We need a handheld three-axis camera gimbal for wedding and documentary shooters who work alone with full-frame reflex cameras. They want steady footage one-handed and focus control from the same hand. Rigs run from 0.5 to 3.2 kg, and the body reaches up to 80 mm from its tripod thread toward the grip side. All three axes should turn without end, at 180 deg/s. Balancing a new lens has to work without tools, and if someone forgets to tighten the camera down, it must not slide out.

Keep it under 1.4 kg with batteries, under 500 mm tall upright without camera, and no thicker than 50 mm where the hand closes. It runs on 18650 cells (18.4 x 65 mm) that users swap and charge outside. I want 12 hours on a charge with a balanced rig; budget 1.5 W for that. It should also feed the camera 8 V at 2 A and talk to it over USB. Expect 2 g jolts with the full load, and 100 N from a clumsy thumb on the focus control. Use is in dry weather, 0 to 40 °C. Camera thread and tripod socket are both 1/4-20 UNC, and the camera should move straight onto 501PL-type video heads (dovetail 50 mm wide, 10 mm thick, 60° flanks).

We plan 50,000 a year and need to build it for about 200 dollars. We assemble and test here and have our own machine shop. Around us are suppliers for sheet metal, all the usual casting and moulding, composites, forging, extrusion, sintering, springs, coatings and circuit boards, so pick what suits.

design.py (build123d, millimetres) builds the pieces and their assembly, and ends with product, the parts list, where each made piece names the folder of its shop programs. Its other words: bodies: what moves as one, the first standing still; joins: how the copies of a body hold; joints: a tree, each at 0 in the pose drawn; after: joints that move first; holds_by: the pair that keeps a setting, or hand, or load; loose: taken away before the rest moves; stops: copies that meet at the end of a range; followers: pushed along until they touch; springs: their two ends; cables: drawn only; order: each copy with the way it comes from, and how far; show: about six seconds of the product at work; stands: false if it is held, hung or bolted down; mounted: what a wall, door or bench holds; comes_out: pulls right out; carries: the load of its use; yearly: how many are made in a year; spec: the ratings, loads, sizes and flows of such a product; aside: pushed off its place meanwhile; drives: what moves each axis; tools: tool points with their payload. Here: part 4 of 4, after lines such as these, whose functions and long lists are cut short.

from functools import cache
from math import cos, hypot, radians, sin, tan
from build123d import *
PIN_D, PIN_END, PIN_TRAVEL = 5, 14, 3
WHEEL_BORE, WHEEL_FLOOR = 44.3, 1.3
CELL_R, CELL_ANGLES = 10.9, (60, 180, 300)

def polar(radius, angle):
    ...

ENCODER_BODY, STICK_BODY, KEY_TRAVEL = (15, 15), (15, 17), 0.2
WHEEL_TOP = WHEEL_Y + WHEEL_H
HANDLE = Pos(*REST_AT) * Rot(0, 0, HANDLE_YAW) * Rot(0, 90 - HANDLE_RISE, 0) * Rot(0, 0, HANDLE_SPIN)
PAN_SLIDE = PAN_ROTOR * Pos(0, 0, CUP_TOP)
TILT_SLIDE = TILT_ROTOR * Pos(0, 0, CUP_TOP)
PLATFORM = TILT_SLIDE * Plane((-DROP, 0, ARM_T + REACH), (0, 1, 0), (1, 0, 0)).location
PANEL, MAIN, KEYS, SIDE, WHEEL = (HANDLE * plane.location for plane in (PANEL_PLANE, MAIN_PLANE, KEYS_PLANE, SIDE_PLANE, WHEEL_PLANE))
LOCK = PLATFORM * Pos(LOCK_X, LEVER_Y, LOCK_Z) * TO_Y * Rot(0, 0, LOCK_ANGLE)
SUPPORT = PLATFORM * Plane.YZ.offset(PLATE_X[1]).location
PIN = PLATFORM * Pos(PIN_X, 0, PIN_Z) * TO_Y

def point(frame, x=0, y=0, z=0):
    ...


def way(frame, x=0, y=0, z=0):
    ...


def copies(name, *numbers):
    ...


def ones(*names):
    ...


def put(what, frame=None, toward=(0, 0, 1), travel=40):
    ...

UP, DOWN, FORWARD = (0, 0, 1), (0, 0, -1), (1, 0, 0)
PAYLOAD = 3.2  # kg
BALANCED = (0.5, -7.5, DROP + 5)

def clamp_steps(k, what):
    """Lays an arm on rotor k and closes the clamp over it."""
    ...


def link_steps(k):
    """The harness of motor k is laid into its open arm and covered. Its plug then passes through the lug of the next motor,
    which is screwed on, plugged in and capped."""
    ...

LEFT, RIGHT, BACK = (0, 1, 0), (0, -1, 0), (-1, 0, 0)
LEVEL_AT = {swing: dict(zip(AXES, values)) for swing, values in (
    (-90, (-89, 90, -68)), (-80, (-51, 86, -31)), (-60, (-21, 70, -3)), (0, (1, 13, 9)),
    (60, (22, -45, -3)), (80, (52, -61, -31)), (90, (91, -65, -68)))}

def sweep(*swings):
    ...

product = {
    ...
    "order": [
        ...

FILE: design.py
        {"group": "camera screw", "steps": [put(["Camera screw-1"]), put(["Screw ring-1"], PLATFORM, BACK), put(["Ring pin-1"], PLATFORM, LEFT)]},
        {"group": "plate", "steps": [put(["Camera plate-1"]), put(["@camera screw"], PLATFORM, DOWN),
                                     put(["Screw clip-1"], PLATFORM, (-1, 0, 0), 20), put(copies("Plate pad", 1, 2), PLATFORM, UP)]},
        {"group": "platform", "steps": [
            put(["Platform-1"]), put(["@jaw"], PLATFORM, DOWN), put(["Slot cover-3"], PLATFORM, DOWN), put(["@plate lever"], LOCK, UP),
            put(["Pin spring-1"], PIN, UP), put(["Safety pin-1"], PIN, UP), put(["Peg-1"], PLATFORM, UP),
            put(["@sensor"], PLATFORM, DOWN), put(copies("Board screw", 12, 13, 14, 15), PLATFORM, DOWN),
            put(["Tilt arm-1"], TILT_SLIDE, DOWN), put(copies("Foot screw", 1, 2, 3), TILT_SLIDE, DOWN),
            {**put(["@plate"], PLATFORM, FORWARD, 100), "aside": {copy: way(PIN, z=-PIN_TRAVEL) for copy in ones("Safety pin", "Peg")}},
            put(["Lens support-1"], SUPPORT, UP), put(["Support collar-1"], SUPPORT, UP), put(["@support knob"], SUPPORT, UP)]},
        put(["@pan motor"]), put(copies("Tie rod", 1, 2, 3), HANDLE, DOWN), put(["@controls"], HANDLE, DOWN, 120),
        put(copies("Rod nut", 1, 2, 3), HANDLE, DOWN), put(["@upper contacts"], HANDLE, DOWN), put(["Cell guide-1"], HANDLE, DOWN),
        put(copies("Pillar", 1, 2, 3), HANDLE, DOWN), put(["Cell guide-2"], HANDLE, DOWN),
        put(["@lower contacts"], HANDLE, DOWN), put(copies("Cage screw", 1, 2, 3), HANDLE, DOWN), put(["@panel"], PANEL, UP),
        *clamp_steps(0, ["Pan arm-1"]), put(["Slot cover-1"], PAN_SLIDE, DOWN), *link_steps(0),
        *clamp_steps(1, ["Roll arm-1"]), *link_steps(1),
        *clamp_steps(2, ["@platform"]), put(["Harness sleeve-1"], TILT_SLIDE, DOWN), put(["Slot cover-2"], TILT_SLIDE, DOWN),
        put(["Sensor cover-1"], PLATFORM, DOWN), put(copies("Small screw", 3, 4), PLATFORM, DOWN),
        *(put([f"Cell-{n}"], HANDLE, (*polar(1, angle), 0), 30) for n, angle in enumerate(CELL_ANGLES, 1)),
        put(["Trim ring-1"], HANDLE, DOWN, 100), put(["@grip"], HANDLE, DOWN, 100),
    ],
    "show": [
        {"move": {"support lock": 180}, "seconds": 0.2}, {"move": {"support": 18}, "seconds": 0.4},
        {"move": {"support lock": 0, "power key": KEY_TRAVEL}, "seconds": 0.2},
        {"move": {**LEVEL_AT[0], "power key": 0, "stick.tilt": -10}, "seconds": 0.4}, *sweep(0, -60, -80, -90),
        {"move": {"stick.tilt": 10}, "seconds": 0.2}, *sweep(-90, -80, -60, 0, 60, 80, 90),
        {"move": {"tilt": 0, "focus": 180, "stick.tilt": 0, "stick.lean": 10}, "seconds": 0.7},
        {"move": {**LEVEL_AT[90], "focus": 0, "stick.lean": 0}, "seconds": 0.7}, *sweep(90, 80, 60, 0),
    ],
    "stands": False,
    "mounted": ["Control housing-1"],  # a hand or a tripod holds the grip, which is screwed tight to this housing
    "carries": [{"on": ["Camera plate-1"], "newtons": round(9.81 * PAYLOAD, 1)}],
    "spec": {"grams": 1250 + 3 * 45, "volts": 11.1, "watts": 1.5, "run_hours": 12,  # with cells; balanced, and with nothing on the outlets
             "loads": [{"on": "Camera plate-1", "newtons": round(2 * 9.81 * PAYLOAD), "way": way(PLATFORM, *DOWN), "at": point(PLATFORM, *BALANCED)},
                       {"on": "Focus wheel-1", "newtons": 100, "way": way(WHEEL, *DOWN), "at": point(WHEEL, WHEEL_BORE / 2, 0, WHEEL_TOP)}],
             "mates": [["Tripod bush-1", "1/4-20"], ["Camera screw-1", "1/4-20"]]},
}
